Hand-over note after the visit: air-driven swivel unit

The customer builds handling machines that turn grippers and small tables between many angles, and recipes change several times a shift. They want a pneumatic rotary vane actuator with built-in angle sensing. Their own controller and proportional valve close the loop. Volume is 1,000 a year.

**Performance**
- Swing 272 degrees and hold any angle within it.
- 20 N m at 6 bar. The supply is 4 to 8 bar, dry and not oiled.
- Up to 2,000 degrees per second with light grippers. Loads reach 0.12 kg m² and may turn slower.
- The output shaft carries 350 N across, 38 mm in front of the mounting face, and 120 N along.
- Fitters must set both end positions by hand against a scale, without opening the air side, and then trim each over at least 5 degrees. An end stop must take 0.1 J with the air still pushing.

**What it must fit**
- Machine plate: M10 bolts on a 102 mm square, put in from the plate's far side, and a 40 mm centring recess 12 mm deep.
- Some machines hold it by the flanks instead, between brackets 130 mm apart, with two M10 bolts 63 mm apart in each.
- The arm's hub is bored 20 mm for a 6 mm key and needs 63 mm of shaft in front of the mounting face.
- Air: G1/8 ports, 10 mm hose.
- Signal: the controller gives 10 V DC and reads an analogue voltage. It must know the angle at switch-on. The cable ends in a square appliance socket for four flat pins.

**Limits**
- Space: 220 mm along the axis, 155 mm wide and 170 mm high, with shaft, stops and air fittings, but without hoses and cable socket.
- Mass: 4.5 kg at most, because some units ride on a moving axis.
- Wash-down splash and dust: IP65.

The designer's answer:

## What the use asks of the drive

At 8 bar the torque is a third above the 6 bar figure, so the structure is sized for about 29 N m. The hardest case is the lever hitting an end stop with full air behind it.

Speed and inertia pull against each other. With about 20.5 N m at the shaft, 0.12 kg m² gains 171 rad/s². Speeding up over half the swing and braking over the rest gives √(171 × 4.75) = 28.5 rad/s, or 1,630 degrees per second. The full 2,000 is open to loads up to about 0.08 kg m². The heavy load then holds 0.5 × 0.12 × 28.5² = 49 J, far beyond any stop of this size. The controller must therefore brake with air, and the stops take only what is left.

## Main choices

| Question | Chosen | Rejected, and why |
|---|---|---|
| Vanes | One, free to about 142 degrees each way | Two double the torque, but a second divider leaves about 104 degrees |
| End stops | Aluminium lever outside, against two movable holders | Vane against divider: not adjustable, and every blow lands on the plastic vane |
| Sensor | Potentiometer round the shaft, between chamber and lever | Behind the lever: its fixed support has to reach round the lever and both stop holders |
| Front bearing | Double-row, 20 x 32 x 10 | Single-row of that bore and outside: about 2.3 kN static, against 4.0 kN needed. A 42 mm bearing won't enter the 40 mm recess |

## Chamber and vane

A 96 mm bore, 39 mm hub and 38 mm length give 0.6 × 38 × (48² − 19.5²)/2 = 21.9 N m at 6 bar. I estimate 1.4 N m of seal drag, which leaves 20.5 N m at the shaft; a 35 mm chamber would leave only 18.9. As the margin is just 0.5 N m, the drag must be measured before release. At 8 bar the air gives 29.2 N m.

The barrel enters the flange with a 15 mm spigot, so the vane runs in one unbroken bore. The barrel's shoulder stands 0.2 mm clear, and the screws clamp only the spigot's end on the chamber floor. If the shoulder touched first, air could pass round the vane at that joint. Pressure pulls on the six M5 screws with at most 0.8 × π/4 × 104² = 6.8 kN, or 1.1 kN each.

The blade is 13 mm thick, with three walls and cored pockets between them. At 8 bar its root carries 0.8 × 38 × 28.5²/2 = 12.3 N m, about 18 MPa, against some 130 MPa short-term strength; fatigue and creep are still to be worked out. The fixed divider stands between the ports on two 5 mm dowels, which also clock the barrel.

The sliding lips are bent by only 0.25 mm, and the air presses them on. The rotor must therefore stay central. The rear bearing alone locates it, and shims leave under 0.05 mm at each ring. The faces that place the vane are held to ±0.03 mm.

At 2,000 degrees per second the vane displaces 1.28 l/s, which is 45 m/s in the 6 mm passages.

## Stopping the lever

Each holder slides in a circular T-slot and is clamped by one M8 screw into a curved nut. At 25 N m the screw pulls about 25/(0.2 × 0.008) = 15.6 kN. Two faces at friction 0.15 and 34.5 mm radius hold 160 N m; wet faces may slip sooner, which the stop test must show.

An M16 x 1 stop screw carries a polyurethane buffer, 2 mm proud. Over its 2.3 degrees the buffer absorbs 29.2 × 0.04 + 0.1 = 1.3 J. I estimate a peak of 125 N m, still to be tested.

A pin hidden in the slot limits both holders, so the lever meets steel at 139 degrees at the latest, before the vane can reach the divider. Each holder's stop face lies 16 mm from the shaft's axis, which leaves 136.2 degrees free each way between the buffers; at 14 mm the swing would lose 4 degrees. The lever narrows to 10.4 mm at 30 mm radius and passes the clamp bosses by 1.2 mm; narrowing only at 38 mm would leave 0.2 mm. The blow bends it there with about 110 MPa, under half the 240 MPa yield of 6061-T6.

## Shaft and bearings under the blow

125 N m at 44.5 mm is 2.8 kN, 61 mm behind the rear bearing's middle. With 69 mm between bearings, the rear one takes 5.3 kN and the front one 2.5 kN. The air's side thrust adds up to 1.0 kN in front, and the arm's 350 N adds 0.5 kN. The totals are 4.0 kN in front and at most 5.5 kN behind. Static ratings are about 4.9 and 5.9 kN, to be confirmed with the supplier.

The shaft's most stressed section is the 20 mm neck in front of the lever: 2.8 kN × 26 mm bends it with 93 MPa and 125 N m twists it with 80 MPa, together about 165 MPa before notch effects. Doubled for the notches it is 330 MPa; heat-treated 42CrMo4 yields at about 750. One wide spline gap lines up the vane's mould and the lever.

## Reading the angle

A 5 kΩ conductive-plastic track is absolute and passive, and draws 2 mA at 10 V. It is live over 300 degrees. A polyurethane coupling grips one flat on the shaft and drives the wiper without play. Four leads run from the plug to a connector on the fixed board, so no cable turns.

## Materials and processes

| Pieces | Material | Process, and what it asks |
|---|---|---|
| Flange | aluminium 6061-T6 | milled from plate, turned on both sides, hard anodised |
| Barrel, sensor housing, scale ring | aluminium 6061-T6 | turned, then drilled and milled; anodised, the barrel hard |
| Divider, lever | aluminium 6061-T6 | milled; the lever is broached |
| Track holder | aluminium 6061-T6 | turned from tube, left bare to connect the screen |
| Shaft | 42CrMo4 | turned, hobbed, milled, broached, ground, nickel plated; a neck gives the hob room |
| Vane, wiper carrier | PBT-GF30 | moulded, with draft; the vane on the shaft's teeth |
| Vane seal, divider seal, coupling, buffers | TPU | moulded; lips strip off the halves |
| Wiper | 301 spring steel | laser-cut and formed |
| Sensor board | FR4 | etched and soldered |
| Stop holders | cast steel | investment cast; foot, lugs, bores and threads machined |
| Clamp nuts | 42CrMo4 | laser-cut and tapped |
| Stop screws, lock nuts | 11SMnPb30 | turned from bar |
| Plug gasket | NBR | die cut |

A thousand a year justifies small moulds and wax dies; the housings stay machined. Bearings, shaft seals, O-rings, circlips, plug, fittings and track are bought.

## Assembly and service

1. Mould vane and seal on the shaft, and push this rotor into the flange.
2. Fit the front bearing, divider and barrel.
3. Fit and shim the rear bearing, then test for leaks.
4. Add coupling and wiper. Fit the board and plug in the sensor housing, push the lead connector home from its open side, and slide the housing on.
5. Lay in the clamp nuts, then fit scale ring, lever and stops.

Stops, buffers and lever come off from the rear with the air side closed.

## Check against the note

| Target | Verdict |
|---|---|
| 272 degrees, any angle held | Swing not yet sure: 2 × 136.2 = 272.4 degrees lie free between the buffers, but general tolerances can use up the spare 0.2 mm at each stop; the clamp nuts must be about 1 degree shorter. Holding to be tested |
| 20 N m at 6 bar | To be tested: 21.9 N m from pressure, less an estimated 1.4 N m of drag, is 20.5 N m at the shaft |
| 4 to 8 bar, dry | To be tested: leakage and wear of the greased lips |
| 2,000 degrees per second | To be tested, for loads up to about 0.08 kg m² |
| 0.12 kg m² | To be tested, at up to about 1,630 degrees per second |
| 350 N and 120 N | Met in normal running: about 1.5 kN in front, against 4.9. Not shown under a stop blow (point 3); bearing ratings to be confirmed |
| Stops set by hand, 5 degrees of trim | Met: 5 mm of screw travel gives about 5.6 degrees; scale marked every 2, except between 38 and 52 and beyond 128, where only the ring screws' middles show 45 and 135 |
| 0.1 J with air on | To be tested |
| Machine, arm, air and cable interfaces | Met in nominal size: M10 at 102 and 63 mm, 130 mm flanks, 40 x 10 mm collar, 20 x 63 mm shaft, 6 mm key, G1/8, four-pin plug; collar and flanks still need fits |
| 10 V, angle known at switch-on | Met: absolute track, live over 300 degrees |
| 220 x 155 x 170 mm | Met: 201 x 138 x 152 at the worst holder setting |
| 4.5 kg | Met: 4.03 kg |
| IP65 | To be tested, once the zero screw's thread, which opens into the sensor housing, gets a seal |
| 1,000 a year | Met by the processes chosen |

The weak spot I accept is rear-bearing shims that need gauging on every unit. The thin bearing margin under a stop blow stays open. Stops that can't catch a fast load if the controller fails to brake are a danger: a full swing at 8 bar can bring 29.2 × 4.75 = 139 J. The machine must enclose the arm in a guard that withstands this, locked until the air is out and the arm stands.

To do next; all four points hold up the release:

1. Agree the guard with the customer; the model that follows doesn't have it.
2. Measure the drag. Above 1.9 N m the shaft falls short of 20 N m, and the chamber must grow again.
3. Measure the blow. Above about 134 N m the rear bearing is overloaded, and needs a softer buffer or a larger size.
4. Shorten the clamp nuts, seal the zero screw's thread, and set the fits of collar and flanks.

design.py (build123d, millimetres) builds the pieces and their assembly, and ends with product, the parts list, where each made piece names the folder of its shop programs. Its other words: bodies: what moves as one, the first standing still; joins: how the copies of a body hold; joints: a tree, each at 0 in the pose drawn; after: joints that move first; holds_by: the pair that keeps a setting, or hand, or load; flexible: thin and springy; stops: copies that meet at the end of a range; cables: drawn only; order: each copy with the way it comes from, and how far; show: about six seconds of the product at work; stands: false if it is held, hung or bolted down; mounted: what a wall, door or bench holds; comes_out: pulls right out; bends: pressed aside as the other moves; yearly: how many are made in a year; spec: the ratings, loads, sizes and flows of such a product; drives: what moves each axis; tools: tool points with their payload; tolerances: datums, sizes and fits that matter, by piece. Part 1 of 3:

FILE: design.py
"""Servo-pneumatic swivel module, size 40: one vane, 272 degrees, 20 N m at 6 bar, with a potentiometer round its shaft.

The coaxial pieces have z along the shaft, from the output end toward the lever, and y toward the plug.
A station (..._AT) is a distance along z from the flange's rear face. A bearing is an angle from the top, clockwise on the scale.
"""

import functools
import math

from build123d import *


# ---------------------------------------------------------------- threads and fits
PITCH = {3: 0.5, 4: 0.7, 5: 0.8, 6: 1, 8: 1.25, 10: 1.5}
TAP_DRILL = {3: 2.5, 4: 3.3, 5: 4.2, 6: 5, 8: 6.8, 10: 8.5}
CLEARANCE = {3: 3.2, 5: 5.5, 6: 6.6, 8: 8.4}
SINK = {3: 3.4, 4: 4.4, 5: 5.6, 6: 6.6, 8: 8.8, 10: 11}
CAP_SCREW = {5: (8.5, 5, 4), 6: (10, 6, 5), 8: (13, 8, 6)}  # ISO 4762: head, its height, key
PAN_SCREW = {2.2: (4.2, 1.8), 3: (5.6, 2.4), 5: (9.5, 3.7)}  # ISO 7045 and 7049: head, its height
CIRCLIP = {20: (19, 2.6, 4, 3.6), 22: (21, 2.8, 4.2, 3.6), 25: (23.9, 3, 4.4, 4.2)}  # DIN 471: groove, back, lug, gap
CIRCLIP_T, CIRCLIP_SLOT = 1.2, 1.3
BORE_CLIP, BORE_CLIP_T, BORE_CLIP_SLOT = (49.5, 4.4, 6.4, 7.3), 1.75, 1.85  # DIN 472, 47: groove, back, lug, gap
DRILL_POINT = 140
EDGE = 0.5
SPIGOT_PLAY = 0.05
BEARING_GRIP = 0.01  # k5
SQUEEZE = 0.25  # by which the thin, greased lips of the sliding seals are bent; the air presses them on
END_BAND, GENERAL = 0.03, "ISO 2768-mK"  # plus or minus on the faces that place the vane between the end walls; all other sizes
DRAFT, HUB_DRAFT = 0.5, 0.7

# ---------------------------------------------------------------- flange
FLANGE_W, FLANGE_T, FLANGE_CORNER_D = 130, 25, 166
MOUNT_THREAD, MOUNT_PITCH = 10, 102
SIDE_HOLE_PITCH, SIDE_HOLE_DEPTH = 63, 15
COLLAR_D, COLLAR_H = 40, 10
AXIS_HEIGHT = FLANGE_W / 2

# ---------------------------------------------------------------- barrel and chamber
BODY_D, BARREL_L, SEAM = 127, 25.5, 0.3
BORE_D, HUB_D, CHAMBER_L = 96, 39, 38  # 21.9 N m at 6 bar before drag, 172 cm3 over 270 degrees
SPIGOT_D, SPIGOT_L = 104, 15
SHOULDER_GAP = 0.2  # the screws clamp only the spigot's end on the chamber's floor, so that no air passes round the vane
REAR_SPIGOT_L, BOSS_D, BOSS_END_AT = 6.5, 56, 49.5
CORD, CORD_GROOVE_W, CORD_GROOVE_DEPTH, CORD_FROM_END = 2, 2.7, 1.55, 3.6  # O-rings 99 x 2 and 85 x 2, stretched 2 % and squeezed 20 %
LEAD_IN_L, LEAD_IN = 2.2, 0.8  # where an O-ring enters
MOUTH_L, MOUTH = 1.1, 0.4  # the chamber's lead-in, wider than the lips, which flare to fill it
CORNER, CORNER_ANGLE = 1, 30  # the chamber's rear corner is bevelled, so that both seals enter the mouth with a bevel of their own
CORNER_L = CORNER / math.tan(math.radians(CORNER_ANGLE))
CHAMBER_FRONT_AT, CHAMBER_REAR_AT = -SPIGOT_L, CHAMBER_L - SPIGOT_L
VANE_AT = (CHAMBER_FRONT_AT + CHAMBER_REAR_AT) / 2
HOUSING_SCREW, HOUSING_SCREW_L, HOUSING_SCREWS, HOUSING_SCREW_R = 5, 30, 6, 57
HOUSING_BORE_D, HOUSING_BORE_DEPTH, HOUSING_TAP_DEPTH = 9.5, 5.5, 12
PORT_BEARING, PORT_AT, PORT_SEAT_R, PORT_SEAT_D = 20, 14.5, 63, 14
PORT_D, PORT_PITCH, PORT_DRILL = 9.73, 0.907, 8.8  # G1/8
PORT_TAP_DEPTH, PORT_DRILL_DEPTH, PORT_SINK, PASSAGE_D = 8, 10.5, 10.4, 6

# ---------------------------------------------------------------- bearings and shaft seals
FRONT_BEARING, FRONT_BEARING_AT, FLOAT = (20, 32, 10), -FLANGE_T - COLLAR_H, 0.6  # 3804-2RS, with two rows for the lever's blows and the air's side thrust; its outer ring floats
REAR_BEARING, REAR_BEARING_AT = (25, 47, 12), 33  # 6005-2RS; it locates the shaft, each ring between a shoulder and a shimmed circlip
SHAFT_SHIM, BORE_SHIM, SHIM_T = (25, 35), (37, 47), 0.5  # DIN 988; each is made up at assembly to leave under 0.05 of play, so that the vane's seal stays on both end walls
SHIM_PLAY = 0.1  # on each diameter
REAR_RELIEF_D, RELIEF = 41, 0.4  # a shoulder touches one ring only
CUP_OD, CUP_H, CUP_GROOVE_L, CUP_LAND, WALL_BORE_D = 38, 5, 6, 1.5, 30.4  # U-cups 30 x 38 x 5
LIP_SEAL_OD, LIP_SEAL_W, LIP_SEAL_SEAT = 35, 7, 7.3  # 24 x 35 x 7, lip outward: it keeps water out and lets leaked air go
FRONT_SHOULDER_AT, SHIMS_AT = FRONT_BEARING_AT + FRONT_BEARING[2], REAR_BEARING_AT + REAR_BEARING[2]
REAR_CLIPS_AT = SHIMS_AT + SHIM_T
REAR_GROOVE_AT, BORE_GROOVE_AT = REAR_CLIPS_AT + CIRCLIP_T - CIRCLIP_SLOT, REAR_CLIPS_AT + BORE_CLIP_T - BORE_CLIP_SLOT  # both circlips bear on their groove's far wall

# ---------------------------------------------------------------- sensor housing and scale ring
SENSOR_L, SENSOR_CHAMFER, FLAT_R = 40.5, 1.2, 59
ROOM_D, ROOM_DEPTH, SHAFT_WAY_D = 90, 37.5, 26
HUB_RECESS_D, HUB_RECESS = 43, 1.5  # behind the lever
RING_AT = BARREL_L + SENSOR_L
RING_D, RING_L, RING_NECK_D, RING_NECK_L = 125, 21, 120, 3.5
FACE_AT = RING_AT + RING_L
SLOT_R, SLOT_W, LIP_T, SLOT_CORE_D = 34.5, 9, 6, 48
SLOT_ROOM_D = 92
FIXTURE_HOLE_D, FIXTURE_HOLE_DEPTH = 8, 2.5  # in the slot's floor
RING_SCREW, RING_SCREW_L, RING_SCREWS, RING_SCREW_R = 6, 65, 4, 55
RING_BORE_D, RING_BORE_DEPTH, RING_TAP_DEPTH = 12.5, 7.5, 13
PIN_D, PIN_L, PIN_PROUD = 6, 26, 2
PIN_HOLE_D, PIN_HOLE_DEPTH = 6.2, 4
LIMIT_PIN_D, LIMIT_PIN_L, LIMIT_PIN_R, LIMIT_PIN_DEPTH = 5, 10, 41.5, 4.5  # under the slot's lip; it stops the clamp nuts, so that the lever always stops the vane
NOTCH_DEPTH = 2.3
TICK_STEP, TICK_W, TICK_ANGLE, SCALE_END = 2, 0.6, 60, 134
TICKS = {30: (53.5, 59.5), 10: (51.5, 56.5), TICK_STEP: (53.5, 56.5)}  # every so many degrees: from and to radius
SET_SCREW, SET_SCREW_L, SET_SCREW_BEARING, SET_SCREW_AT = 6, 12, 34.5, 46

# ---------------------------------------------------------------- shaft
OUTPUT_D, OUTPUT_PLAY, OUTPUT_L = 20, 0.02, 63  # g7, from the flange's face
KEY_B, KEY_L, KEYWAY_W, KEYWAY_DEPTH, KEY_FROM_END = 6, 45, 5.97, 3.5, 3  # DIN 6885 A, keyway P9
SHAFT_FRONT_AT, SHAFT_REAR_AT = -FLANGE_T - OUTPUT_L, 113
SHOULDER_D, SHOULDER_L = 23, 0.5  # behind the front bearing
LAND_D, CONE_D, CONE_L = 30, 28, 2.7  # the U-cups clear every groove and flat, and climb a cone of 20 degrees to their lands
BAND_MODULE, BAND_TEETH, BAND_L = 0.7, 46, 22  # the vane is moulded on these teeth
BAND_D = BAND_MODULE * (BAND_TEETH + 2)
SEAT_END_AT, SEAT_CONE_L = 48.5, 1.5  # of the rear bearing's seat
STEM_D, STEM_CONE_L = 24, 3.5  # the lip seal runs here, and clears the spline on its way
DRIVE_FLAT_R, DRIVE_FLAT_AT, DRIVE_FLAT_L = 10.8, 50.5, 6  # one flat, toward the vane, for the coupling
TAIL_D, SPLINE_MODULE, SPLINE_TEETH, FLANK_ANGLE = 22, 1.5, 16, 25
SPLINE_GAP_D = SPLINE_MODULE
SPLINE_ROOT_R = SPLINE_MODULE * (SPLINE_TEETH / 2 - 1.25)
SPLINE_GAP_R = SPLINE_ROOT_R + SPLINE_GAP_D / 2
MASTER_GAP_W = 3  # one wide gap, toward the vane: it clocks the shaft in the vane's mould, and the lever on the shaft
NECK_D, NECK_AT, NECK_L = 20, 74, 12  # room for the hob
SOCKET_AF, SOCKET_SINK = 12, 15.5
SOCKET_DEPTH, SOCKET_DRILL_DEPTH, CENTRE_D = 13, 19, 5

# ---------------------------------------------------------------- vane, divider and their seals
BLADE_T, BLADE_R, VANE_L, BLADE_ROOT_R, BLADE_TIP_R = 13, 45, 33, 6, 1
MID_WALL, CELL_W, CELL_L, CELL_PITCH, CELLS, CELLS_R, CELL_FLOOR = 4, 2.3, 6.2, 8, 3, 31.5, 2.4
TONGUE_W, TONGUE_H = 1.8, 1
# A lip's face and its underside, as (distance from the seal's middle, gap to the chamber's wall). One lip looks into each chamber.
VANE_LIP = [(0, 0.5), (1, 0.5), (4, -SQUEEZE), (4.4, 0)], [(1.8, 1.3), (4.4, 0.4)]  # 0.12 N/mm with the air off
DIVIDER_LIP = [(0, 0.5), (0.3, 0.5), (1.6, -SQUEEZE), (2, 0)], [(0.7, 1.2), (2, 0.4)]  # 0.5 N/mm
HUB_LIP_LAND, HUB_LIP_ROOT, HUB_LIP_FLOOR = 0.3, 1.4, 0.8  # a narrow wedge at each end of the hub, 95 N
HUB_END_R = HUB_D / 2 - VANE_L / 2 * math.tan(math.radians(HUB_DRAFT))
DIVIDER_W, DIVIDER_NOSE_W, DIVIDER_KNEE, DIVIDER_PLAY, HUB_GAP = 24, 9, 30, 0.05, 0.3  # the vane is free to 142 degrees each way
DIVIDER_GROOVE_W, DIVIDER_GROOVE_DEPTH, FRAME_T = 5, 3, 1.2  # the seal's frame fills the groove's floor
DOWEL_D, DOWEL_L, DOWEL_PITCH, DOWEL_R, DOWEL_OUT, DOWEL_GRIP, DOWEL_PLAY = 5, 50, 14, 37, 6.5, 0.02, 0.04
DOWEL_HOLE_DEPTH = {"flange": 7, "barrel": 6}

# ---------------------------------------------------------------- potentiometer
COUPLING_D, COUPLING_RIM_D, COUPLING_RIM_T, COUPLING_GRIP = 30, 36, 1.5, 0.15
COUPLING_BARB, COUPLING_BARB_L = 0.5, 0.7  # it keeps the carrier on
COUPLING_LUGS, COUPLING_LUG_STEP, COUPLING_LUG_W, COUPLING_LUG_R = 5, 60, 3, 16.5  # one place stays empty, so that the carrier fits one way only
CARRIER_D, CARRIER_H, ARM_T, ARM_X, ARM_R, ARM_BOSS_D, ARM_BOSS_H = 37, 3.7, 2.5, (-14.5, 1), 32, 4.6, 1.9
CARRIER_AT = DRIVE_FLAT_AT + COUPLING_RIM_T
WIPER_T, WIPER_BEND_R, WIPER_FOOT, WIPER_REACH, WIPER_TIP, WIPER_FREE = 0.15, 0.8, 5.5, 9, (-1.4, 1), 4
BEAD_D, BEAD_L = 0.8, 0.6  # solid precious-metal contacts, half round, one on each finger's level tip
FINGERS, FINGER_W, FINGER_PITCH, FINGER_ROOT = 3, 0.7, 1.2, 1.5
WIPER_SCREW, WIPER_SCREW_L, WIPER_PILOT, WIPER_HOLE = 2.2, 4.5, 1.7, 2.3
WIPER_SCREWS = [(-WIPER_REACH - 3, -r) for r in (22.5, 28.5)]
COLLECTOR_R, TRACK_R, TRACK_MARGIN, TRACK_T, TRACK_SPAN = 22, 29, 2.5, 0.8, 320  # live over 300 degrees
TERMINAL_D, TERMINAL_L, TERMINAL_HEAD, TERMINAL_HOLE, TERMINAL_ANGLE = 1, 3.4, (2, 0.3), 1.2, 24  # pins through the track's end pads, soldered in the board
BOARD_D, BOARD_HOLE_D, BOARD_T, BOARD_AT = 86, 34, 1.6, 58.5  # BOARD_AT: its part side, which faces the barrel
BOARD_SCREW, BOARD_SCREW_L, BOARD_SCREWS, BOARD_SCREW_R, BOARD_TAP_DEPTH = 3, 8, 3, 39, 8
TRACK_HOLDER_AT, TRACK_HOLDER_PLAY, BOARD_SEAT_D, LEDGE_D = 42, 0.1, 86.6, 71  # the zero screw bears on the thick part
TRACK_HOLDER_L, LEDGE_AT = BARREL_L + ROOM_DEPTH - TRACK_HOLDER_AT, BOARD_AT - TRACK_HOLDER_AT
TRACK_PIN_D, TRACK_PIN_L, TRACK_PIN_DEPTH, TRACK_PIN_HOLE, TRACK_PIN_WAY = 4, 12, 4, 4.2, 4.5  # it passes the board and clocks the holder, and the controller learns the last fraction of a degree
TRACK_PIN_PLACE = (BOARD_SCREW_R, 0)
CLAMP_GROOVE_W, CLAMP_GROOVE_DEPTH = 5.4, 0.6
BAY_W, BAY_R, BAY_CORNER, LEAD_NOTCH_DEPTH = 24, 41.5, 5, 6  # room to grip the lead plug from the housing's open side
CLAMP_GROOVE = tuple(SET_SCREW_AT - TRACK_HOLDER_AT + side * CLAMP_GROOVE_W / 2 for side in (-1, 1))
HEADER_R, HEADER_SIZE, HEADER_PITCH, HEADER_WAYS, HEADER_FLOOR = 38.3, (9.9, 4.5, 6), 2, 4, 1.2  # JST PH, top entry
HEADER_PIN, HEADER_PIN_L, HEADER_PIN_HOLE, HEADER_PINS_R = 0.5, 3.4, 0.75, HEADER_R - 0.55
LEAD_PLUG_SIZE, LEAD_D = (8.9, 3.5, 6.8), 1
ROOM_END_AT = BARREL_L + ROOM_DEPTH

# ---------------------------------------------------------------- plug and air fittings
PLUG_AT, PLUG_W, PLUG_CORNER, PLUG_WALL, PLUG_H = 47, 24, 3, 1.7, 17
PLUG_BASE, PLUG_BASE_ENDS, PLUG_BASE_T = (45, 28), (19, 12), 5  # over all; its straight sides
PLUG_POST_D, PLUG_THREAD, PLUG_LEAD_IN = 9.5, 5, 0.7
PLUG_SCREW, PLUG_SCREW_L, PLUG_SCREW_PITCH, PLUG_TAP_DEPTH = 5, 16, 35, 11
GASKET_T, GASKET_FITTED, GASKET_LIP, GASKET_HOLE_D = 2, 1.6, 0.6, 5.1
CONTACT_R, CONTACT_W, CONTACT_T = 8.5, 4.5, 0.9
TAG_R, TAG_W, TAG_L, LEAD_HOLE_D = 7, 1.5, 4, 21
LOOP_AT, LOOP_R, LOOP_BEND = 39.5, 37, 5.5  # the leads' slack lies before the track holder, away from all that turns
TUBE_D, FITTING_AF, FITTING_FOOT, FITTING_HEX_H, FITTING_D, FITTING_H, FITTING_THREAD_L = 10, 15, (13, 3), 8, 14.8, 17.5, 6
SEAL_RING, SEAL_RING_FITTED = (11.2, 13.8, 1.2), 1  # captive under the foot: bore, outside, height
RELEASE_CONE_D = 15.5
RELEASE_SLEEVE_D, RELEASE_D, RELEASE_OVAL, RELEASE_GAP, RELEASE_T = 12, 17.5, (18.5, 15), 1.5, 2.5

# ---------------------------------------------------------------- lever and stops
LEVER_AT, LEVER_T, LEVER_HUB_D, LEVER_R, SPLINE_PLAY = 89, 19, 42, 52, 0.04
LEVER_ROOT_W, LEVER_W, LEVER_KNEE_R, LEVER_ROOT_FILLET, LEVER_TIP_FILLET = 16.6, 10.4, 30, 6.5, 1.8  # slim where it passes the clamp bosses
POINTER_W, POINTER_H, POINTER_FILLET = 4, 1.3, 4.3
MAGNET_D, MAGNET_H, MAGNET_R, GLUE_GAP = 6, 3, 46, 0.05
HOLDER_TILT = 19  # as set: the stop faces above level
HOLDER_H, HOLDER_LOW, HOLDER_TOP, HOLDER_OUT, HOLDER_BULGE, HOLDER_IN_R, HOLDER_END = 25, 16, 34.5, 55, 1.5, 25, 53.5
CLAMP_SCREW, CLAMP_SCREW_L, CLAMP_ANGLE, CLAMP_BORE_D, CLAMP_BORE_DEPTH, CLAMP_BOSS_D = 8, 30, 39.5, 15, 9.2, 18
HOLDER_WALL, HOLDER_PAD, HOLDER_POCKET_OUT, STOP_BOSS_D = 2, (39, 29.5), 46.5, 19.5
BRACKET_GROOVE, BRACKET_THREAD, BRACKET_HOLE_Y = (48.5, 52, 1), 4, 23.5  # for a proximity switch's bracket: from, to, depth
LUG_H, LUG_PLAY, LUG_GAP = 8, 0.1, 22  # two lugs run in the slot and take the nut between them, LUG_GAP degrees apart
CLAMP_NUT_T, CLAMP_NUT_ANGLE, CLAMP_NUT_PLAY = 10, 21.5, 0.25  # 25 N m on the screw holds 160 N m; the hardest permitted blow gives 125
STOP_D, STOP_PITCH, STOP_R, STOP_Z, STOP_L, STOP_TIP = 16, 1, 44.5, 13, 29.5, 13  # M16 x 1
STOP_KEY, STOP_KEY_DEPTH, STOP_KEY_DRILL_DEPTH, STOP_KEY_SINK, STOP_CROWN = 5, 5, 7.5, 6.4, 1.6
LOCK_NUT_AF, LOCK_NUT_H, LOCK_NUT_TURN = 20, 6, (0, 30)
BUFFER_D, BUFFER_SEAT, BUFFER_GRIP, BUFFER_NOSE_D, BUFFER_PROUD = 12, 4, 0.2, 10.8, 2  # solid, 95 Shore A: in its 2.3 degrees it takes 0.1 J and the push of 8 bar
BUFFER_BARB_D, BUFFER_BARB_L = 12.8, 1.2
BARB_GROOVE_D, BARB_GROOVE_AT = BUFFER_BARB_D + 0.2, BUFFER_SEAT - BUFFER_BARB_L - 0.2

# ---------------------------------------------------------------- travel
SWIVEL = 136
HOLDER_TO_PIN = 90 - HOLDER_TILT - CLAMP_ANGLE - CLAMP_NUT_ANGLE / 2 - math.degrees(math.asin(LIMIT_PIN_D / 2 / LIMIT_PIN_R))
BUFFER_EDGE = (STOP_R + BUFFER_NOSE_D / 2, STOP_TIP - BUFFER_PROUD)
SWIVEL_AS_SET = 90 + HOLDER_TILT + math.degrees(math.atan2(*BUFFER_EDGE[::-1]) - math.asin(LEVER_W / 2 / math.hypot(*BUFFER_EDGE)))
STOP_IN, STOP_OUT = 2, 3  # 6 degrees of fine adjustment

UP, DOWN = (Align.CENTER, Align.CENTER, Align.MIN), (Align.CENTER, Align.CENTER, Align.MAX)


# ================================================================ helpers
def tan(degrees):
    return math.tan(math.radians(degrees))


def polar(r, angle):
    return r * math.cos(math.radians(angle)), r * math.sin(math.radians(angle))


def circle_of(r, count):
    """Evenly spaced places that straddle the top."""
    return [polar(r, 90 + (k + 0.5) * 360 / count) for k in range(count)]


def dowel_places():
    return [(side * DOWEL_PITCH / 2, DOWEL_R) for side in (-1, 1)]


def radial(bearing, r, z):
    """The plane at radius r that looks outward."""
    x, y = polar(1, 90 - bearing)
    return Plane((r * x, r * y, z), x_dir=(y, -x, 0), z_dir=(x, y, 0))


def broken(points):
    """The closed outline, with a chamfer at each point that has a third number."""
    outline = []
    for before, (x, y, *size), after in zip(points[-1:] + points[:-1], points, points[1:] + points[:1]):
        for other in (before, after) if size else ():
            share = size[0] / math.dist((x, y), other[:2])
            outline.append((x + (other[0] - x) * share, y + (other[1] - y) * share))
        if not size:
            outline.append((x, y))
    return outline


def half_section(points):
    with BuildSketch(Plane.XZ) as section:
        Polygon(*broken(points), align=None)
    return section.sketch


def groove(r, z, width, depth):
    """The corners of a groove in a half section, in the order of z; a negative width runs back, a negative depth outward."""
    return [(r, z), (r - depth, z), (r - depth, z + width), (r, z + width)]


def drilled(d, depth):
    """A blind hole with the drill's point, down from each current location."""
    revolved([(0, 0), (d / 2, 0), (d / 2, -depth), (0, -depth - d / 2 / tan(DRILL_POINT / 2))])


def reamed(d, depth):
    Cylinder(d / 2, depth, align=DOWN, mode=Mode.SUBTRACT)
    drilled(round(d) - 0.2, depth + 0.6)


def sunk(d):
    revolved([(0, 0), (d / 2, 0), (0, -d / 2)])


def revolved(points):
    add(Solid.revolve(half_section(points).face(), 360, Axis.Z), mode=Mode.SUBTRACT)


def drill_depth(thread, depth):
    return depth + 2 * PITCH[thread]


def tapped(thread, depth, blind=True):
    sunk(SINK[thread])
    Cylinder(thread / 2, depth, align=DOWN, mode=Mode.SUBTRACT)
    if blind:
        drilled(TAP_DRILL[thread], drill_depth(thread, depth))


def counterbored(thread, d, depth, through):
    sunk(d + 2 * SEAM)
    Cylinder(d / 2, depth, align=DOWN, mode=Mode.SUBTRACT)
    Cylinder(CLEARANCE[thread] / 2, through, align=DOWN, mode=Mode.SUBTRACT)


def band_outline():
    """Involute teeth; a gap lies on +y."""
    pitch_r = BAND_MODULE * BAND_TEETH / 2
    base_r, root_r = pitch_r * math.cos(math.radians(FLANK_ANGLE)), pitch_r - 1.25 * BAND_MODULE

    def half(r):
        roll = math.acos(base_r / r)
        return math.degrees(math.pi / 2 / BAND_TEETH + tan(FLANK_ANGLE) - math.radians(FLANK_ANGLE) - math.tan(roll) + roll)

    flank = [(r, half(r)) for r in (root_r, pitch_r, BAND_D / 2)]
    middles = [90 + (k + 0.5) * 360 / BAND_TEETH for k in range(BAND_TEETH)]
    teeth = [[polar(r, middle - a) for r, a in flank] + [polar(r, middle + a) for r, a in flank[::-1]] for middle in middles]
    with BuildSketch() as section:
        with BuildLine():
            for tooth, following in zip(teeth, teeth[1:] + teeth[:1]):
                ThreePointArc(*tooth[:3])
                RadiusArc(tooth[2], tooth[3], -BAND_D / 2)
                ThreePointArc(*tooth[3:])
                Line(tooth[5], following[0])
        make_face()
    return section.sketch


def spline_outline(play):
    """Stub teeth with round gaps between them, and the master gap on -y."""
    with BuildSketch() as section:
        Circle(TAIL_D / 2 + play)
        with PolarLocations(SPLINE_GAP_R, SPLINE_TEETH):
            Circle(SPLINE_GAP_D / 2 - play, mode=Mode.SUBTRACT)
        with Locations((0, -SPLINE_ROOT_R - play / 2)):
            Rectangle(MASTER_GAP_W - 2 * play, MASTER_GAP_W, align=(Align.CENTER, Align.MAX), mode=Mode.SUBTRACT)
    return section.sketch


# ================================================================ housings
def flange_section():
    seat_end, cup_end, collar_end = FRONT_SHOULDER_AT + FLOAT, CHAMBER_FRONT_AT - CUP_LAND, -FLANGE_T - COLLAR_H
    return [(FRONT_BEARING[1] / 2, collar_end, EDGE), (FRONT_BEARING[1] / 2, seat_end), (WALL_BORE_D / 2, seat_end),
            *groove(WALL_BORE_D / 2, cup_end - CUP_GROOVE_L, CUP_GROOVE_L, (WALL_BORE_D - CUP_OD) / 2), (WALL_BORE_D / 2, CHAMBER_FRONT_AT, SEAM),
            (SPIGOT_D / 2, CHAMBER_FRONT_AT), (SPIGOT_D / 2, -LEAD_IN_L), (SPIGOT_D / 2 + LEAD_IN, 0),
            (FLANGE_W, 0), (FLANGE_W, -FLANGE_T), (COLLAR_D / 2, -FLANGE_T), (COLLAR_D / 2, collar_end, EDGE)]


def flange_outline():
    with BuildSketch() as outline:
        Rectangle(FLANGE_W, FLANGE_W)
        Circle(FLANGE_CORNER_D / 2, mode=Mode.INTERSECT)
    return outline.sketch


def side_hole_planes():
    return [Plane((side * FLANGE_W / 2, up * SIDE_HOLE_PITCH / 2, -FLANGE_T / 2), z_dir=(side, 0, 0)) for side in (-1, 1) for up in (-1, 1)]


def make_flange():
    with BuildPart() as flange:
        extrude(flange_outline(), amount=-FLANGE_T - COLLAR_H)
        chamfer(flange.faces().sort_by(Axis.Z)[-1].edges(), EDGE)
        revolve(half_section(flange_section()), Axis.Z, mode=Mode.INTERSECT)
        front = flange.faces().filter_by(Axis.Z).sort_by(SortBy.AREA)[-1]
        chamfer(front.outer_wire().edges(), EDGE)
        with Locations(Plane.XY, Plane((0, 0, -FLANGE_T), x_dir=(1, 0, 0), z_dir=(0, 0, -1))):
            with GridLocations(MOUNT_PITCH, MOUNT_PITCH, 2, 2):
                tapped(MOUNT_THREAD, FLANGE_T, blind=False)
        with Locations(*side_hole_planes()):
            tapped(MOUNT_THREAD, SIDE_HOLE_DEPTH)
        with Locations(*circle_of(HOUSING_SCREW_R, HOUSING_SCREWS)):
            tapped(HOUSING_SCREW, HOUSING_TAP_DEPTH)
        with Locations(*[(x, y, CHAMBER_FRONT_AT) for x, y in dowel_places()]):
            reamed(DOWEL_D + DOWEL_PLAY, DOWEL_HOLE_DEPTH["flange"])
    return flange.part


FRONT_CORD_AT, REAR_CORD_AT = CHAMBER_FRONT_AT + CORD_FROM_END, BARREL_L + REAR_SPIGOT_L - CORD_FROM_END + 0.6


def barrel_section():
    front_r, rear_r, rear_face = (SPIGOT_D - SPIGOT_PLAY) / 2, (ROOM_D - SPIGOT_PLAY) / 2, BARREL_L + REAR_SPIGOT_L
    return [(BORE_D / 2 + MOUTH, CHAMBER_FRONT_AT), (front_r, CHAMBER_FRONT_AT, 0.6), *groove(front_r, FRONT_CORD_AT - CORD_GROOVE_W / 2, CORD_GROOVE_W, CORD_GROOVE_DEPTH), (front_r, SHOULDER_GAP),
            (BODY_D / 2, SHOULDER_GAP, 0.7), (BODY_D / 2, BARREL_L, SEAM),
            (rear_r, BARREL_L), *groove(rear_r, REAR_CORD_AT - CORD_GROOVE_W / 2, CORD_GROOVE_W, CORD_GROOVE_DEPTH), (rear_r, rear_face, EDGE),
            (BOSS_D / 2, rear_face), (BOSS_D / 2, BOSS_END_AT, EDGE), (REAR_BEARING[1] / 2, BOSS_END_AT, EDGE),
            *groove(REAR_BEARING[1] / 2, BORE_GROOVE_AT + BORE_CLIP_SLOT, -BORE_CLIP_SLOT, (REAR_BEARING[1] - BORE_CLIP[0]) / 2), (REAR_BEARING[1] / 2, REAR_BEARING_AT),
            (REAR_RELIEF_D / 2, REAR_BEARING_AT), (REAR_RELIEF_D / 2 - RELIEF, REAR_BEARING_AT - RELIEF), (WALL_BORE_D / 2, REAR_BEARING_AT - RELIEF),
            *groove(WALL_BORE_D / 2, CHAMBER_REAR_AT + CUP_LAND + CUP_GROOVE_L, -CUP_GROOVE_L, (WALL_BORE_D - CUP_OD) / 2), (WALL_BORE_D / 2, CHAMBER_REAR_AT, SEAM),
            (BORE_D / 2 - CORNER, CHAMBER_REAR_AT), (BORE_D / 2, CHAMBER_REAR_AT - CORNER_L), (BORE_D / 2, CHAMBER_FRONT_AT + MOUTH_L)]


def port_planes():
    return [radial(side * PORT_BEARING, PORT_SEAT_R, PORT_AT) for side in (-1, 1)]


def make_barrel():
    with BuildPart() as barrel:
        revolve(half_section(barrel_section()), Axis.Z)
        with Locations(*[(x, y, BARREL_L) for x, y in circle_of(HOUSING_SCREW_R, HOUSING_SCREWS)]):
            counterbored(HOUSING_SCREW, HOUSING_BORE_D, HOUSING_BORE_DEPTH, BARREL_L)
        with Locations(*[(x, y, BARREL_L) for x, y in circle_of(RING_SCREW_R, RING_SCREWS)]):
            tapped(RING_SCREW, RING_TAP_DEPTH)
        with Locations(*[Plane((x, y, CHAMBER_REAR_AT), z_dir=(0, 0, -1)) for x, y in dowel_places()]):
            reamed(DOWEL_D + DOWEL_PLAY, DOWEL_HOLE_DEPTH["barrel"])
        with Locations(*port_planes()):
            Cylinder(PORT_SEAT_D / 2, 1, align=UP, mode=Mode.SUBTRACT)
            sunk(PORT_SINK)
            Cylinder(PORT_D / 2, PORT_TAP_DEPTH, align=DOWN, mode=Mode.SUBTRACT)
            drilled(PORT_DRILL, PORT_DRILL_DEPTH)
            Cylinder(PASSAGE_D / 2, PORT_SEAT_R - BORE_D / 2 + 1, align=DOWN, mode=Mode.SUBTRACT)
    return barrel.part


def sensor_housing_section():
    floor, face = SENSOR_L + RING_NECK_L, SENSOR_L + RING_L
    lip_r, spigot_r, seal_floor = SLOT_R - SLOT_W / 2, (SLOT_ROOM_D - SPIGOT_PLAY) / 2, ROOM_DEPTH + LIP_SEAL_SEAT
    return [(ROOM_D / 2 + LEAD_IN, 0), (BODY_D / 2, 0, SEAM), (BODY_D / 2, SENSOR_L, SENSOR_CHAMFER), (spigot_r, SENSOR_L), (spigot_r, floor, EDGE),
            (SLOT_CORE_D / 2, floor), (SLOT_CORE_D / 2, face - LIP_T), (lip_r, face - LIP_T), (lip_r, face, SEAM),
            (HUB_RECESS_D / 2, face), (HUB_RECESS_D / 2, face - HUB_RECESS), (SHAFT_WAY_D / 2, face - HUB_RECESS, EDGE),
            (SHAFT_WAY_D / 2, seal_floor), (LIP_SEAL_OD / 2, seal_floor), (LIP_SEAL_OD / 2, ROOM_DEPTH, EDGE), (ROOM_D / 2, ROOM_DEPTH), (ROOM_D / 2, LEAD_IN_L)]


def make_sensor_housing():
    with BuildPart() as housing:
        revolve(half_section(sensor_housing_section()), Axis.Z)
        with Locations(radial(0, FLAT_R, PLUG_AT - BARREL_L)):
            Box(BODY_D, 2 * SENSOR_L, BODY_D / 2 - FLAT_R + 1, align=UP, mode=Mode.SUBTRACT)
            Cylinder(LEAD_HOLE_D / 2, FLAT_R - ROOM_D / 2 + 2, align=DOWN, mode=Mode.SUBTRACT)
            sunk(LEAD_HOLE_D + 2 * EDGE)
            with GridLocations(PLUG_SCREW_PITCH, 0, 2, 1):
                tapped(PLUG_SCREW, PLUG_TAP_DEPTH)
        with Locations(*[(x, y, SENSOR_L) for x, y in circle_of(RING_SCREW_R, RING_SCREWS)]):
            Cylinder(CLEARANCE[RING_SCREW] / 2, SENSOR_L, align=DOWN, mode=Mode.SUBTRACT)
        with Locations((0, RING_SCREW_R, SENSOR_L)):
            drilled(PIN_HOLE_D, PIN_HOLE_DEPTH)
        with Locations((0, -SLOT_R, SENSOR_L + RING_NECK_L)):
            drilled(FIXTURE_HOLE_D, FIXTURE_HOLE_DEPTH)
        with Locations((0, LIMIT_PIN_R, SENSOR_L + RING_NECK_L)):
            Cylinder(LIMIT_PIN_D / 2, LIMIT_PIN_DEPTH, align=DOWN, mode=Mode.SUBTRACT)
        with Locations(Plane((*TRACK_PIN_PLACE, ROOM_DEPTH), z_dir=(0, 0, -1))):
            reamed(TRACK_PIN_D - DOWEL_GRIP, TRACK_PIN_DEPTH)
        with Locations(radial(SET_SCREW_BEARING, BODY_D / 2, SET_SCREW_AT - BARREL_L)):
            tapped(SET_SCREW, (BODY_D - ROOM_D) / 2 + 1, blind=False)
    return housing.part


def ring_section():
    lip_r = SLOT_R + SLOT_W / 2
    return [(SLOT_ROOM_D / 2, 0, EDGE), (RING_NECK_D / 2, 0, SEAM), (RING_NECK_D / 2, RING_NECK_L), (RING_D / 2, RING_NECK_L, SEAM), (RING_D / 2, RING_L, EDGE),
            (lip_r, RING_L, SEAM), (lip_r, RING_L - LIP_T), (SLOT_ROOM_D / 2, RING_L - LIP_T)]


TICK_DEPTH = TICK_W / 2 / tan(TICK_ANGLE / 2)


def scale_ticks():
    """(degrees from the bottom, from radius, to radius) of each tick that a screw's counterbore leaves whole."""
    ticks = [(angle, *next(span for every, span in TICKS.items() if angle % every == 0)) for angle in range(-SCALE_END, SCALE_END + 1, TICK_STEP)]
    return [tick for tick in ticks if all(math.dist(polar(RING_SCREW_R, tick[0] - 90), screw) > RING_BORE_D / 2 + SEAM for screw in circle_of(RING_SCREW_R, RING_SCREWS))]


@functools.cache
def tick_cutter(start, end):
    with BuildPart() as tick:
        with BuildSketch(Plane.YZ.offset(start)):
            Polygon((-TICK_W / 2, 0), (0, -TICK_DEPTH), (TICK_W / 2, 0), align=None)
        extrude(amount=end - start)
        for at, way in ((start, 1), (end, -1)):
            with BuildSketch(Plane.YZ.offset(at)):
                Polygon((0, 0), (0, -TICK_DEPTH), (way * TICK_W / 2, 0), align=None)
            revolve(axis=Axis((at, 0, 0), (0, 0, 1)), revolution_arc=180)
    return tick.part


def make_scale_ring():
    ticks = [Location((0, 0, RING_L), angle - 90) * tick_cutter(start, end) for angle, start, end in scale_ticks()]
    with BuildPart() as ring:
        revolve(half_section(ring_section()), Axis.Z)
        with Locations(*[(x, y, RING_L) for x, y in circle_of(RING_SCREW_R, RING_SCREWS)]):
            counterbored(RING_SCREW, RING_BORE_D, RING_BORE_DEPTH, RING_L)
        with Locations((0, RING_SCREW_R, RING_L)):
            Cylinder(PIN_D / 2, RING_L, align=DOWN, mode=Mode.SUBTRACT)
            sunk(PIN_D + 2 * SEAM)
        with BuildSketch(Plane.XY.offset(RING_NECK_L)):
            Polygon((0, RING_D / 2 - NOTCH_DEPTH), (NOTCH_DEPTH, RING_D / 2), (-NOTCH_DEPTH, RING_D / 2), align=None)
        extrude(amount=RING_L, mode=Mode.SUBTRACT)
        add(ticks, mode=Mode.SUBTRACT)
    return ring.part


# ================================================================ rotor
CIRCLIP_AT = {"front": FRONT_BEARING_AT - CIRCLIP_T, "rear": REAR_CLIPS_AT, "lever in": LEVER_AT - CIRCLIP_T, "lever out": LEVER_AT + LEVER_T}
KEY_AT = SHAFT_FRONT_AT + KEY_FROM_END + KEY_L / 2
LAND_AT, SPLINE_AT = FRONT_SHOULDER_AT + SHOULDER_L, NECK_AT + NECK_L


def circlip_groove(d, r, z):
    return groove(r, z, CIRCLIP_SLOT, r - CIRCLIP[d][0] / 2)


def shaft_section(band=()):
    """band: the corners of the blank that its teeth are cut from."""
    out_r, front_r, rear_r, tail_r = (OUTPUT_D - OUTPUT_PLAY) / 2, (FRONT_BEARING[0] + BEARING_GRIP) / 2, (REAR_BEARING[0] + BEARING_GRIP) / 2, TAIL_D / 2
    front = circlip_groove(20, out_r, FRONT_BEARING_AT - CIRCLIP_SLOT)[:3] + [(front_r, FRONT_BEARING_AT)]
    return [(0, SHAFT_FRONT_AT), (out_r, SHAFT_FRONT_AT, 1), *front, (front_r, FRONT_SHOULDER_AT), (SHOULDER_D / 2, FRONT_SHOULDER_AT), (SHOULDER_D / 2, LAND_AT),
            (CONE_D / 2, LAND_AT), (LAND_D / 2, LAND_AT + CONE_L), *band, (LAND_D / 2, REAR_BEARING_AT - CONE_L), (CONE_D / 2, REAR_BEARING_AT),
            (rear_r, REAR_BEARING_AT), *circlip_groove(25, rear_r, REAR_GROOVE_AT), (rear_r, SEAT_END_AT), (STEM_D / 2, SEAT_END_AT + SEAT_CONE_L),
            (STEM_D / 2, NECK_AT - STEM_CONE_L), (NECK_D / 2, NECK_AT), (NECK_D / 2, SPLINE_AT), (tail_r, SPLINE_AT),
            *circlip_groove(22, tail_r, LEVER_AT - CIRCLIP_SLOT), *circlip_groove(22, tail_r, LEVER_AT + LEVER_T), (tail_r, SHAFT_REAR_AT, 1), (0, SHAFT_REAR_AT)]


@functools.cache
def make_shaft():
    band = band_outline()
    with BuildPart() as shaft:
        revolve(half_section(shaft_section()), Axis.Z)
        extrude(band.moved(Location((0, 0, VANE_AT))), amount=BAND_L / 2, both=True)
        with BuildSketch(Plane.XY.offset(SHAFT_REAR_AT)):
            with PolarLocations(SPLINE_GAP_R, SPLINE_TEETH):
                Circle(SPLINE_GAP_D / 2)
        extrude(amount=SPLINE_AT - SHAFT_REAR_AT, mode=Mode.SUBTRACT)
        with Locations(radial(180, SPLINE_ROOT_R, (SPLINE_AT + SHAFT_REAR_AT) / 2)):
            Box(MASTER_GAP_W, SHAFT_REAR_AT - SPLINE_AT, MASTER_GAP_W, align=UP, mode=Mode.SUBTRACT)
        with BuildSketch(radial(0, OUTPUT_D / 2 - KEYWAY_DEPTH, KEY_AT)):
            SlotOverall(KEY_L, KEYWAY_W, rotation=90)
        extrude(amount=KEY_B, mode=Mode.SUBTRACT)
        with Locations(radial(180, DRIVE_FLAT_R, DRIVE_FLAT_AT + DRIVE_FLAT_L / 2)):
            Box(STEM_D, DRIVE_FLAT_L, STEM_D, align=UP, mode=Mode.SUBTRACT)
        with Locations((0, 0, SHAFT_REAR_AT)):
            sunk(SOCKET_SINK)
            drilled(SOCKET_AF, SOCKET_DRILL_DEPTH)
        with BuildSketch(Plane.XY.offset(SHAFT_REAR_AT)):
            RegularPolygon(SOCKET_AF / 2, 6, major_radius=False)
        extrude(amount=-SOCKET_DEPTH, mode=Mode.SUBTRACT)
        with Locations((0, 0, SHAFT_FRONT_AT)):
            Cone(CENTRE_D / 2, 0, CENTRE_D / 2 / tan(30), align=UP, mode=Mode.SUBTRACT)
    return shaft.part


@functools.cache
def make_vane():
    """Moulded round the shaft's toothed band; its middle is at z = 0."""
    band = band_outline()
    with BuildPart() as vane:
        with BuildSketch() as blade:
            Circle(HUB_D / 2)
            Rectangle(BLADE_T, BLADE_R, align=(Align.CENTER, Align.MAX))
            fillet(blade.vertices().filter_by_position(Axis.Y, -HUB_D / 2, -HUB_D / 4), BLADE_ROOT_R)
            fillet(blade.vertices().group_by(Axis.Y)[0], BLADE_TIP_R)
        extrude(amount=VANE_L / 2, taper=HUB_DRAFT)
        with BuildSketch():
            with Locations((0, -HUB_D / 2 + TONGUE_H)):
                Rectangle(TONGUE_W, BLADE_R + 2 * TONGUE_H - HUB_D / 2, align=(Align.CENTER, Align.MAX))
        extrude(amount=VANE_L / 2 + TONGUE_H, taper=DRAFT)
        with BuildSketch(Plane.XY.offset(VANE_L / 2)):
            with Locations((0, -CELLS_R)):
                with GridLocations(MID_WALL + CELL_W, CELL_PITCH, 2, CELLS):
                    RectangleRounded(CELL_W, CELL_L, 0.8)
        extrude(amount=-(VANE_L - CELL_FLOOR) / 2, taper=DRAFT, mode=Mode.SUBTRACT)
        mirror(about=Plane.XY)
        Cylinder(LAND_D / 2, CHAMBER_L, mode=Mode.SUBTRACT)
        extrude(band, amount=BAND_L / 2, both=True, mode=Mode.SUBTRACT)
    return vane.part


def chamber_cut(hub_r, across, gap):
    """The chamber's outline at that distance from a seal's middle, drawn in by gap; x is radial and y along the shaft."""
    inner, outer, end = math.sqrt(hub_r**2 - across**2) + gap, math.sqrt((BORE_D / 2) ** 2 - across**2) - gap, CHAMBER_L / 2 - gap
    return [(inner, -end), (outer + MOUTH, -end), (outer, MOUTH_L - end), (outer, end - CORNER_L), (outer - CORNER, end), (inner, end)]


def lips(hub_r, face, underside):
    """A web with two undercut lips all round it."""
    with BuildPart() as web:
        for side, mode in ((face, Mode.ADD), (underside, Mode.SUBTRACT)):
            for across, gap in side:
                with BuildSketch(Plane.XY.offset(across)):
                    Polygon(*chamber_cut(hub_r, across, gap), align=None)
            loft(ruled=True, mode=mode)
        mirror(about=Plane.XY)
    return web.part


@functools.cache
def make_vane_seal():
    """Moulded on the vane: two lips round the blade, and a ring at each end of the hub, flush with it."""
    vane, web = make_vane(), Plane((0, 0, 0), x_dir=(0, -1, 0), z_dir=(-1, 0, 0)).location * lips(LAND_D / 2, *VANE_LIP)
    foot, floor, crest = VANE_L / 2, VANE_L / 2 + HUB_LIP_FLOOR, CHAMBER_L / 2 + SQUEEZE
    ring = half_section([(LAND_D / 2, foot), (HUB_END_R, foot), (HUB_END_R, crest), (HUB_END_R - HUB_LIP_LAND, crest), (HUB_END_R - HUB_LIP_ROOT, floor), (LAND_D / 2, floor)])
    with BuildPart() as seal:
        add(web)
        Cylinder(HUB_END_R - HUB_LIP_LAND / 2, 2 * CHAMBER_L, mode=Mode.SUBTRACT)
        rings = revolve(ring, Axis.Z)
        mirror(rings, about=Plane.XY)
        add(vane, mode=Mode.SUBTRACT)
    return seal.part


def lever_outline():
    with BuildSketch() as outline:
        Circle(LEVER_HUB_D / 2)
        side = [(LEVER_ROOT_W / 2, 0), (LEVER_ROOT_W / 2, -LEVER_HUB_D / 2 + 3), (LEVER_W / 2, -LEVER_KNEE_R), (LEVER_W / 2, -LEVER_R), (POINTER_W / 2, -LEVER_R)]
        Polygon(*[(-x, y) for x, y in side], (0, -LEVER_R - POINTER_H), *side[::-1], align=None)
        fillet(outline.vertices().filter_by_position(Axis.Y, -LEVER_HUB_D / 2, -LEVER_HUB_D / 4), LEVER_ROOT_FILLET)
        fillet(outline.vertices().filter_by(lambda v: abs(v.Y + LEVER_KNEE_R) < 0.01), LEVER_KNEE_R)
        fillet(outline.vertices().filter_by(lambda v: abs(v.Y + LEVER_R) < 0.01 and abs(v.X) > POINTER_W / 2 + 0.01), LEVER_TIP_FILLET)
        fillet(outline.vertices().filter_by(lambda v: abs(v.Y + LEVER_R) < 0.01 and abs(v.X) < POINTER_W / 2 + 0.01), POINTER_FILLET)
        fillet(outline.vertices().sort_by(Axis.Y)[0], 1)
    return outline.sketch


def make_lever():
    with BuildPart() as lever:
        extrude(lever_outline(), amount=LEVER_T)
        extrude(spline_outline(SPLINE_PLAY), amount=LEVER_T, mode=Mode.SUBTRACT)
        with Locations(Plane((0, 0, 0), z_dir=(0, 0, -1))):
            sunk(TAIL_D - 2 * SEAM)
        with Locations((0, -MAGNET_R, LEVER_T)):
            Cylinder((MAGNET_D + GLUE_GAP) / 2, MAGNET_H, align=DOWN, mode=Mode.SUBTRACT)
    return lever.part


# ================================================================ divider
DIVIDER_L = CHAMBER_L - 2 * DIVIDER_PLAY
GROOVE_FLOOR = (HUB_D / 2 + DIVIDER_GROOVE_DEPTH, BORE_D / 2 - DIVIDER_GROOVE_DEPTH, CHAMBER_L - 2 * DIVIDER_GROOVE_DEPTH)  # from and to radius, length


def divider_outline():
    with BuildSketch() as outline:
        nose = math.sqrt((HUB_D / 2 + HUB_GAP) ** 2 - (DIVIDER_NOSE_W / 2) ** 2)
        side = [(DIVIDER_NOSE_W / 2, nose), (DIVIDER_W / 2, DIVIDER_KNEE), (DIVIDER_W / 2, BORE_D)]
        Polygon(*side, *[(-x, y) for x, y in side[::-1]], align=None)
        Circle(BORE_D / 2 - DIVIDER_PLAY, mode=Mode.INTERSECT)
        Circle(HUB_D / 2 + HUB_GAP, mode=Mode.SUBTRACT)
    return outline.sketch


def make_divider():
    inner, outer, length = GROOVE_FLOOR
    with BuildPart() as divider:
        extrude(divider_outline(), amount=DIVIDER_L / 2, both=True)
        rear = divider.faces().sort_by(Axis.Z)[-1]
        chamfer(rear.edges().sort_by(Axis.Y)[-1], CORNER, CORNER_L, reference=rear)
        with BuildSketch(Plane.YZ):
            Rectangle(2 * BORE_D, 2 * length)
            with Locations(((inner + outer) / 2, 0)):
                Rectangle(outer - inner, length, mode=Mode.SUBTRACT)
        extrude(amount=DIVIDER_GROOVE_W / 2, both=True, mode=Mode.SUBTRACT)
        with Locations(*dowel_places()):
            Cylinder((DOWEL_D - DOWEL_GRIP) / 2, DIVIDER_L, mode=Mode.SUBTRACT)
            with Locations(Plane.XY.offset(DIVIDER_L / 2), Plane((0, 0, -DIVIDER_L / 2), z_dir=(0, 0, -1))):
                sunk(DOWEL_D + 2 * SEAM)
    return divider.part


def make_divider_seal():
    """A frame that fills the groove's floor, with two lips all round; x is radial and y along the shaft."""
    (inner, outer, length), hub_r = GROOVE_FLOOR, (HUB_D / 2 + HUB_END_R) / 2
    web = lips(hub_r, *DIVIDER_LIP)
    with BuildPart() as seal:
        add(web)
        with BuildSketch():
            Polygon(*chamber_cut(HUB_D / 2, 0, DIVIDER_GROOVE_DEPTH - FRAME_T), align=None)
        extrude(amount=DIVIDER_GROOVE_W / 2, both=True)
        with Locations(((inner + outer) / 2, 0)):
            Box(outer - inner, length, DIVIDER_GROOVE_W, mode=Mode.SUBTRACT)
    return seal.part


# ================================================================ potentiometer
def lugged(grow):
    with BuildSketch() as outline:
        Circle(COUPLING_D / 2 + grow)
        with PolarLocations(COUPLING_LUG_R + grow, COUPLING_LUGS, 0, COUPLING_LUGS * COUPLING_LUG_STEP):
            Rectangle(COUPLING_LUG_W, COUPLING_LUG_W + 2 * grow, align=(Align.MAX, Align.CENTER))
        fillet(outline.vertices().filter_by(lambda v: math.hypot(v.X, v.Y) > COUPLING_LUG_R), 0.7 + grow)
    return outline.sketch

def make_coupling():
    """It snaps into the shaft's flat, where the carrier then locks it; tight on both, it drives without play."""
    with BuildPart() as coupling:
        with BuildSketch():
            Circle(COUPLING_RIM_D / 2)
        extrude(amount=COUPLING_RIM_T, taper=2)
        extrude(lugged(COUPLING_GRIP + 0.05), amount=DRIVE_FLAT_L, taper=DRAFT)
        r, barb = COUPLING_D / 2, DRIVE_FLAT_L - COUPLING_BARB_L
        revolve(half_section([(r - 1, barb), (r + COUPLING_GRIP + COUPLING_BARB, barb), (r + COUPLING_GRIP + COUPLING_BARB, barb + 0.25), (r, DRIVE_FLAT_L), (r - 1, DRIVE_FLAT_L)]), Axis.Z)
        with BuildSketch(Plane.XY.offset(DRIVE_FLAT_L)):
            Circle(STEM_D / 2 - COUPLING_GRIP)
            with Locations((0, COUPLING_GRIP - DRIVE_FLAT_R)):
                Rectangle(STEM_D, STEM_D, align=(Align.CENTER, Align.MAX), mode=Mode.SUBTRACT)
        extrude(amount=-DRIVE_FLAT_L, taper=DRAFT, mode=Mode.SUBTRACT)
    return coupling.part


def make_wiper_carrier():
    with BuildPart() as carrier:
        with BuildSketch():
            Circle(CARRIER_D / 2)
        extrude(amount=CARRIER_H, taper=2 * DRAFT)
        with BuildSketch() as arm:
            with Locations((ARM_X[0], 0)):
                Rectangle(ARM_X[1] - ARM_X[0], ARM_R, align=(Align.MIN, Align.MAX))
            fillet(arm.vertices().group_by(Axis.Y)[0], 2)
        extrude(amount=ARM_T, taper=2 * DRAFT)
        fillet(carrier.edges(Select.NEW).filter_by_position(Axis.Z, ARM_T / 4, 2 * ARM_T), 1)
        extrude(lugged(0), amount=DRIVE_FLAT_L, taper=DRAFT, mode=Mode.SUBTRACT)
        with BuildSketch():
            with Locations(*WIPER_SCREWS):
                Circle(ARM_BOSS_D / 2)
        extrude(amount=-ARM_BOSS_H, taper=2 * DRAFT)
        with Locations(*WIPER_SCREWS):
            Hole(WIPER_PILOT / 2)
    return carrier.part


WIPER_AT = CARRIER_AT + ARM_T
WIPER_RISE = BOARD_AT - TRACK_T - WIPER_AT
WIPER_EDGES = (COLLECTOR_R - TRACK_MARGIN, TRACK_R + TRACK_MARGIN)


def wiper_line():
    """The middle of the strip, from the foot's end to the fingers' tips, whose contacts touch at x = 0."""
    foot, tip = WIPER_T / 2, WIPER_RISE - BEAD_D / 2 - WIPER_T / 2
    return [(-WIPER_REACH - WIPER_FOOT, foot), (-WIPER_REACH, foot), *[(x, tip) for x in WIPER_TIP]]


def finger_radii():
    return [r + (k - (FINGERS - 1) / 2) * FINGER_PITCH for r in (COLLECTOR_R, TRACK_R) for k in range(FINGERS)]


def make_wiper():
    with BuildPart() as wiper:
        with BuildSketch(Plane.XZ.offset(WIPER_EDGES[0])):
            with BuildLine():
                FilletPolyline(*wiper_line(), radius=WIPER_BEND_R + WIPER_T / 2)
            trace(line_width=WIPER_T)
        extrude(amount=WIPER_EDGES[1] - WIPER_EDGES[0], dir=(0, -1, 0))
        with BuildSketch():
            with Locations((FINGER_ROOT - WIPER_REACH, 0)):
                Rectangle(2 * WIPER_REACH, 2 * ARM_R, align=(Align.MIN, Align.MAX))
            with Locations(*[(0, -r) for r in finger_radii()]):
                Rectangle(2 * WIPER_REACH, FINGER_W, mode=Mode.SUBTRACT)
            with Locations(*WIPER_SCREWS):
                Circle(WIPER_HOLE / 2)
        extrude(amount=WIPER_RISE + 1, mode=Mode.SUBTRACT)
    return wiper.part


def terminal_places():
    """On the board: one end of the track, the collector, and the track's other end."""
    return [polar(r, 90 + side * TERMINAL_ANGLE) for r, side in ((TRACK_R, -1), (COLLECTOR_R, -1), (TRACK_R, 1))]


def track_holder_section():
    r = (ROOM_D - TRACK_HOLDER_PLAY) / 2
    return [(LEDGE_D / 2, 0, EDGE), (r, 0, SEAM), *groove(r, CLAMP_GROOVE[0], CLAMP_GROOVE_W, CLAMP_GROOVE_DEPTH),
            (r, TRACK_HOLDER_L, EDGE), (BOARD_SEAT_D / 2, TRACK_HOLDER_L, SEAM), (BOARD_SEAT_D / 2, LEDGE_AT), (LEDGE_D / 2, LEDGE_AT, SEAM)]


def make_track_holder():
    with BuildPart() as holder:
        revolve(half_section(track_holder_section()), Axis.Z)
        with BuildSketch():
            RectangleRounded(BAY_W, BAY_R, BAY_CORNER, align=(Align.CENTER, Align.MIN))
        extrude(amount=LEDGE_AT, mode=Mode.SUBTRACT)
        Box(BAY_W, ROOM_D, LEAD_NOTCH_DEPTH, align=(Align.CENTER, Align.MIN, Align.MIN), mode=Mode.SUBTRACT)
        with Locations((*TRACK_PIN_PLACE, LEDGE_AT)):
            drilled(TRACK_PIN_HOLE, TRACK_PIN_DEPTH)
        with Locations(*[(x, y, LEDGE_AT) for x, y in circle_of(BOARD_SCREW_R, BOARD_SCREWS)]):
            tapped(BOARD_SCREW, BOARD_TAP_DEPTH)
    return holder.part


def make_sensor_board():
    with BuildPart() as board:
        with BuildSketch():
            Circle(BOARD_D / 2)
            Circle(BOARD_HOLE_D / 2, mode=Mode.SUBTRACT)
            with Locations(*circle_of(BOARD_SCREW_R, BOARD_SCREWS)):
                Circle(CLEARANCE[BOARD_SCREW] / 2, mode=Mode.SUBTRACT)
            with Locations((-TRACK_PIN_PLACE[0], TRACK_PIN_PLACE[1])):
                Circle(TRACK_PIN_WAY / 2, mode=Mode.SUBTRACT)
            with Locations(*terminal_places()):
                Circle(TERMINAL_HOLE / 2, mode=Mode.SUBTRACT)
            with Locations((0, HEADER_PINS_R)):
                with GridLocations(HEADER_PITCH, 0, HEADER_WAYS, 1):
                    Circle(HEADER_PIN_HOLE / 2, mode=Mode.SUBTRACT)
        extrude(amount=BOARD_T)
    return board.part


# ================================================================ stops
CLAMP_PLACE = polar(SLOT_R, CLAMP_ANGLE)


def sector(inner, outer, start, end):
    with BuildSketch() as piece:
        with BuildLine():
            rim = CenterArc((0, 0), outer, start, end - start)
            core = CenterArc((0, 0), inner, start, end - start)
            Line(rim @ 0, core @ 0)
            Line(rim @ 1, core @ 1)
        make_face()
    return piece.sketch


def holder_outline():
    inside = sector(HOLDER_IN_R, 2 * HOLDER_OUT, 0, HOLDER_END)
    with BuildSketch() as outline:
        with Locations((0, HOLDER_LOW)):
            Rectangle(HOLDER_OUT + 2 * HOLDER_BULGE, HOLDER_TOP - HOLDER_LOW, align=Align.MIN)
        with Locations(CLAMP_PLACE):
            Circle(CLAMP_BOSS_D / 2)
        add(inside, mode=Mode.INTERSECT)
    return outline.sketch
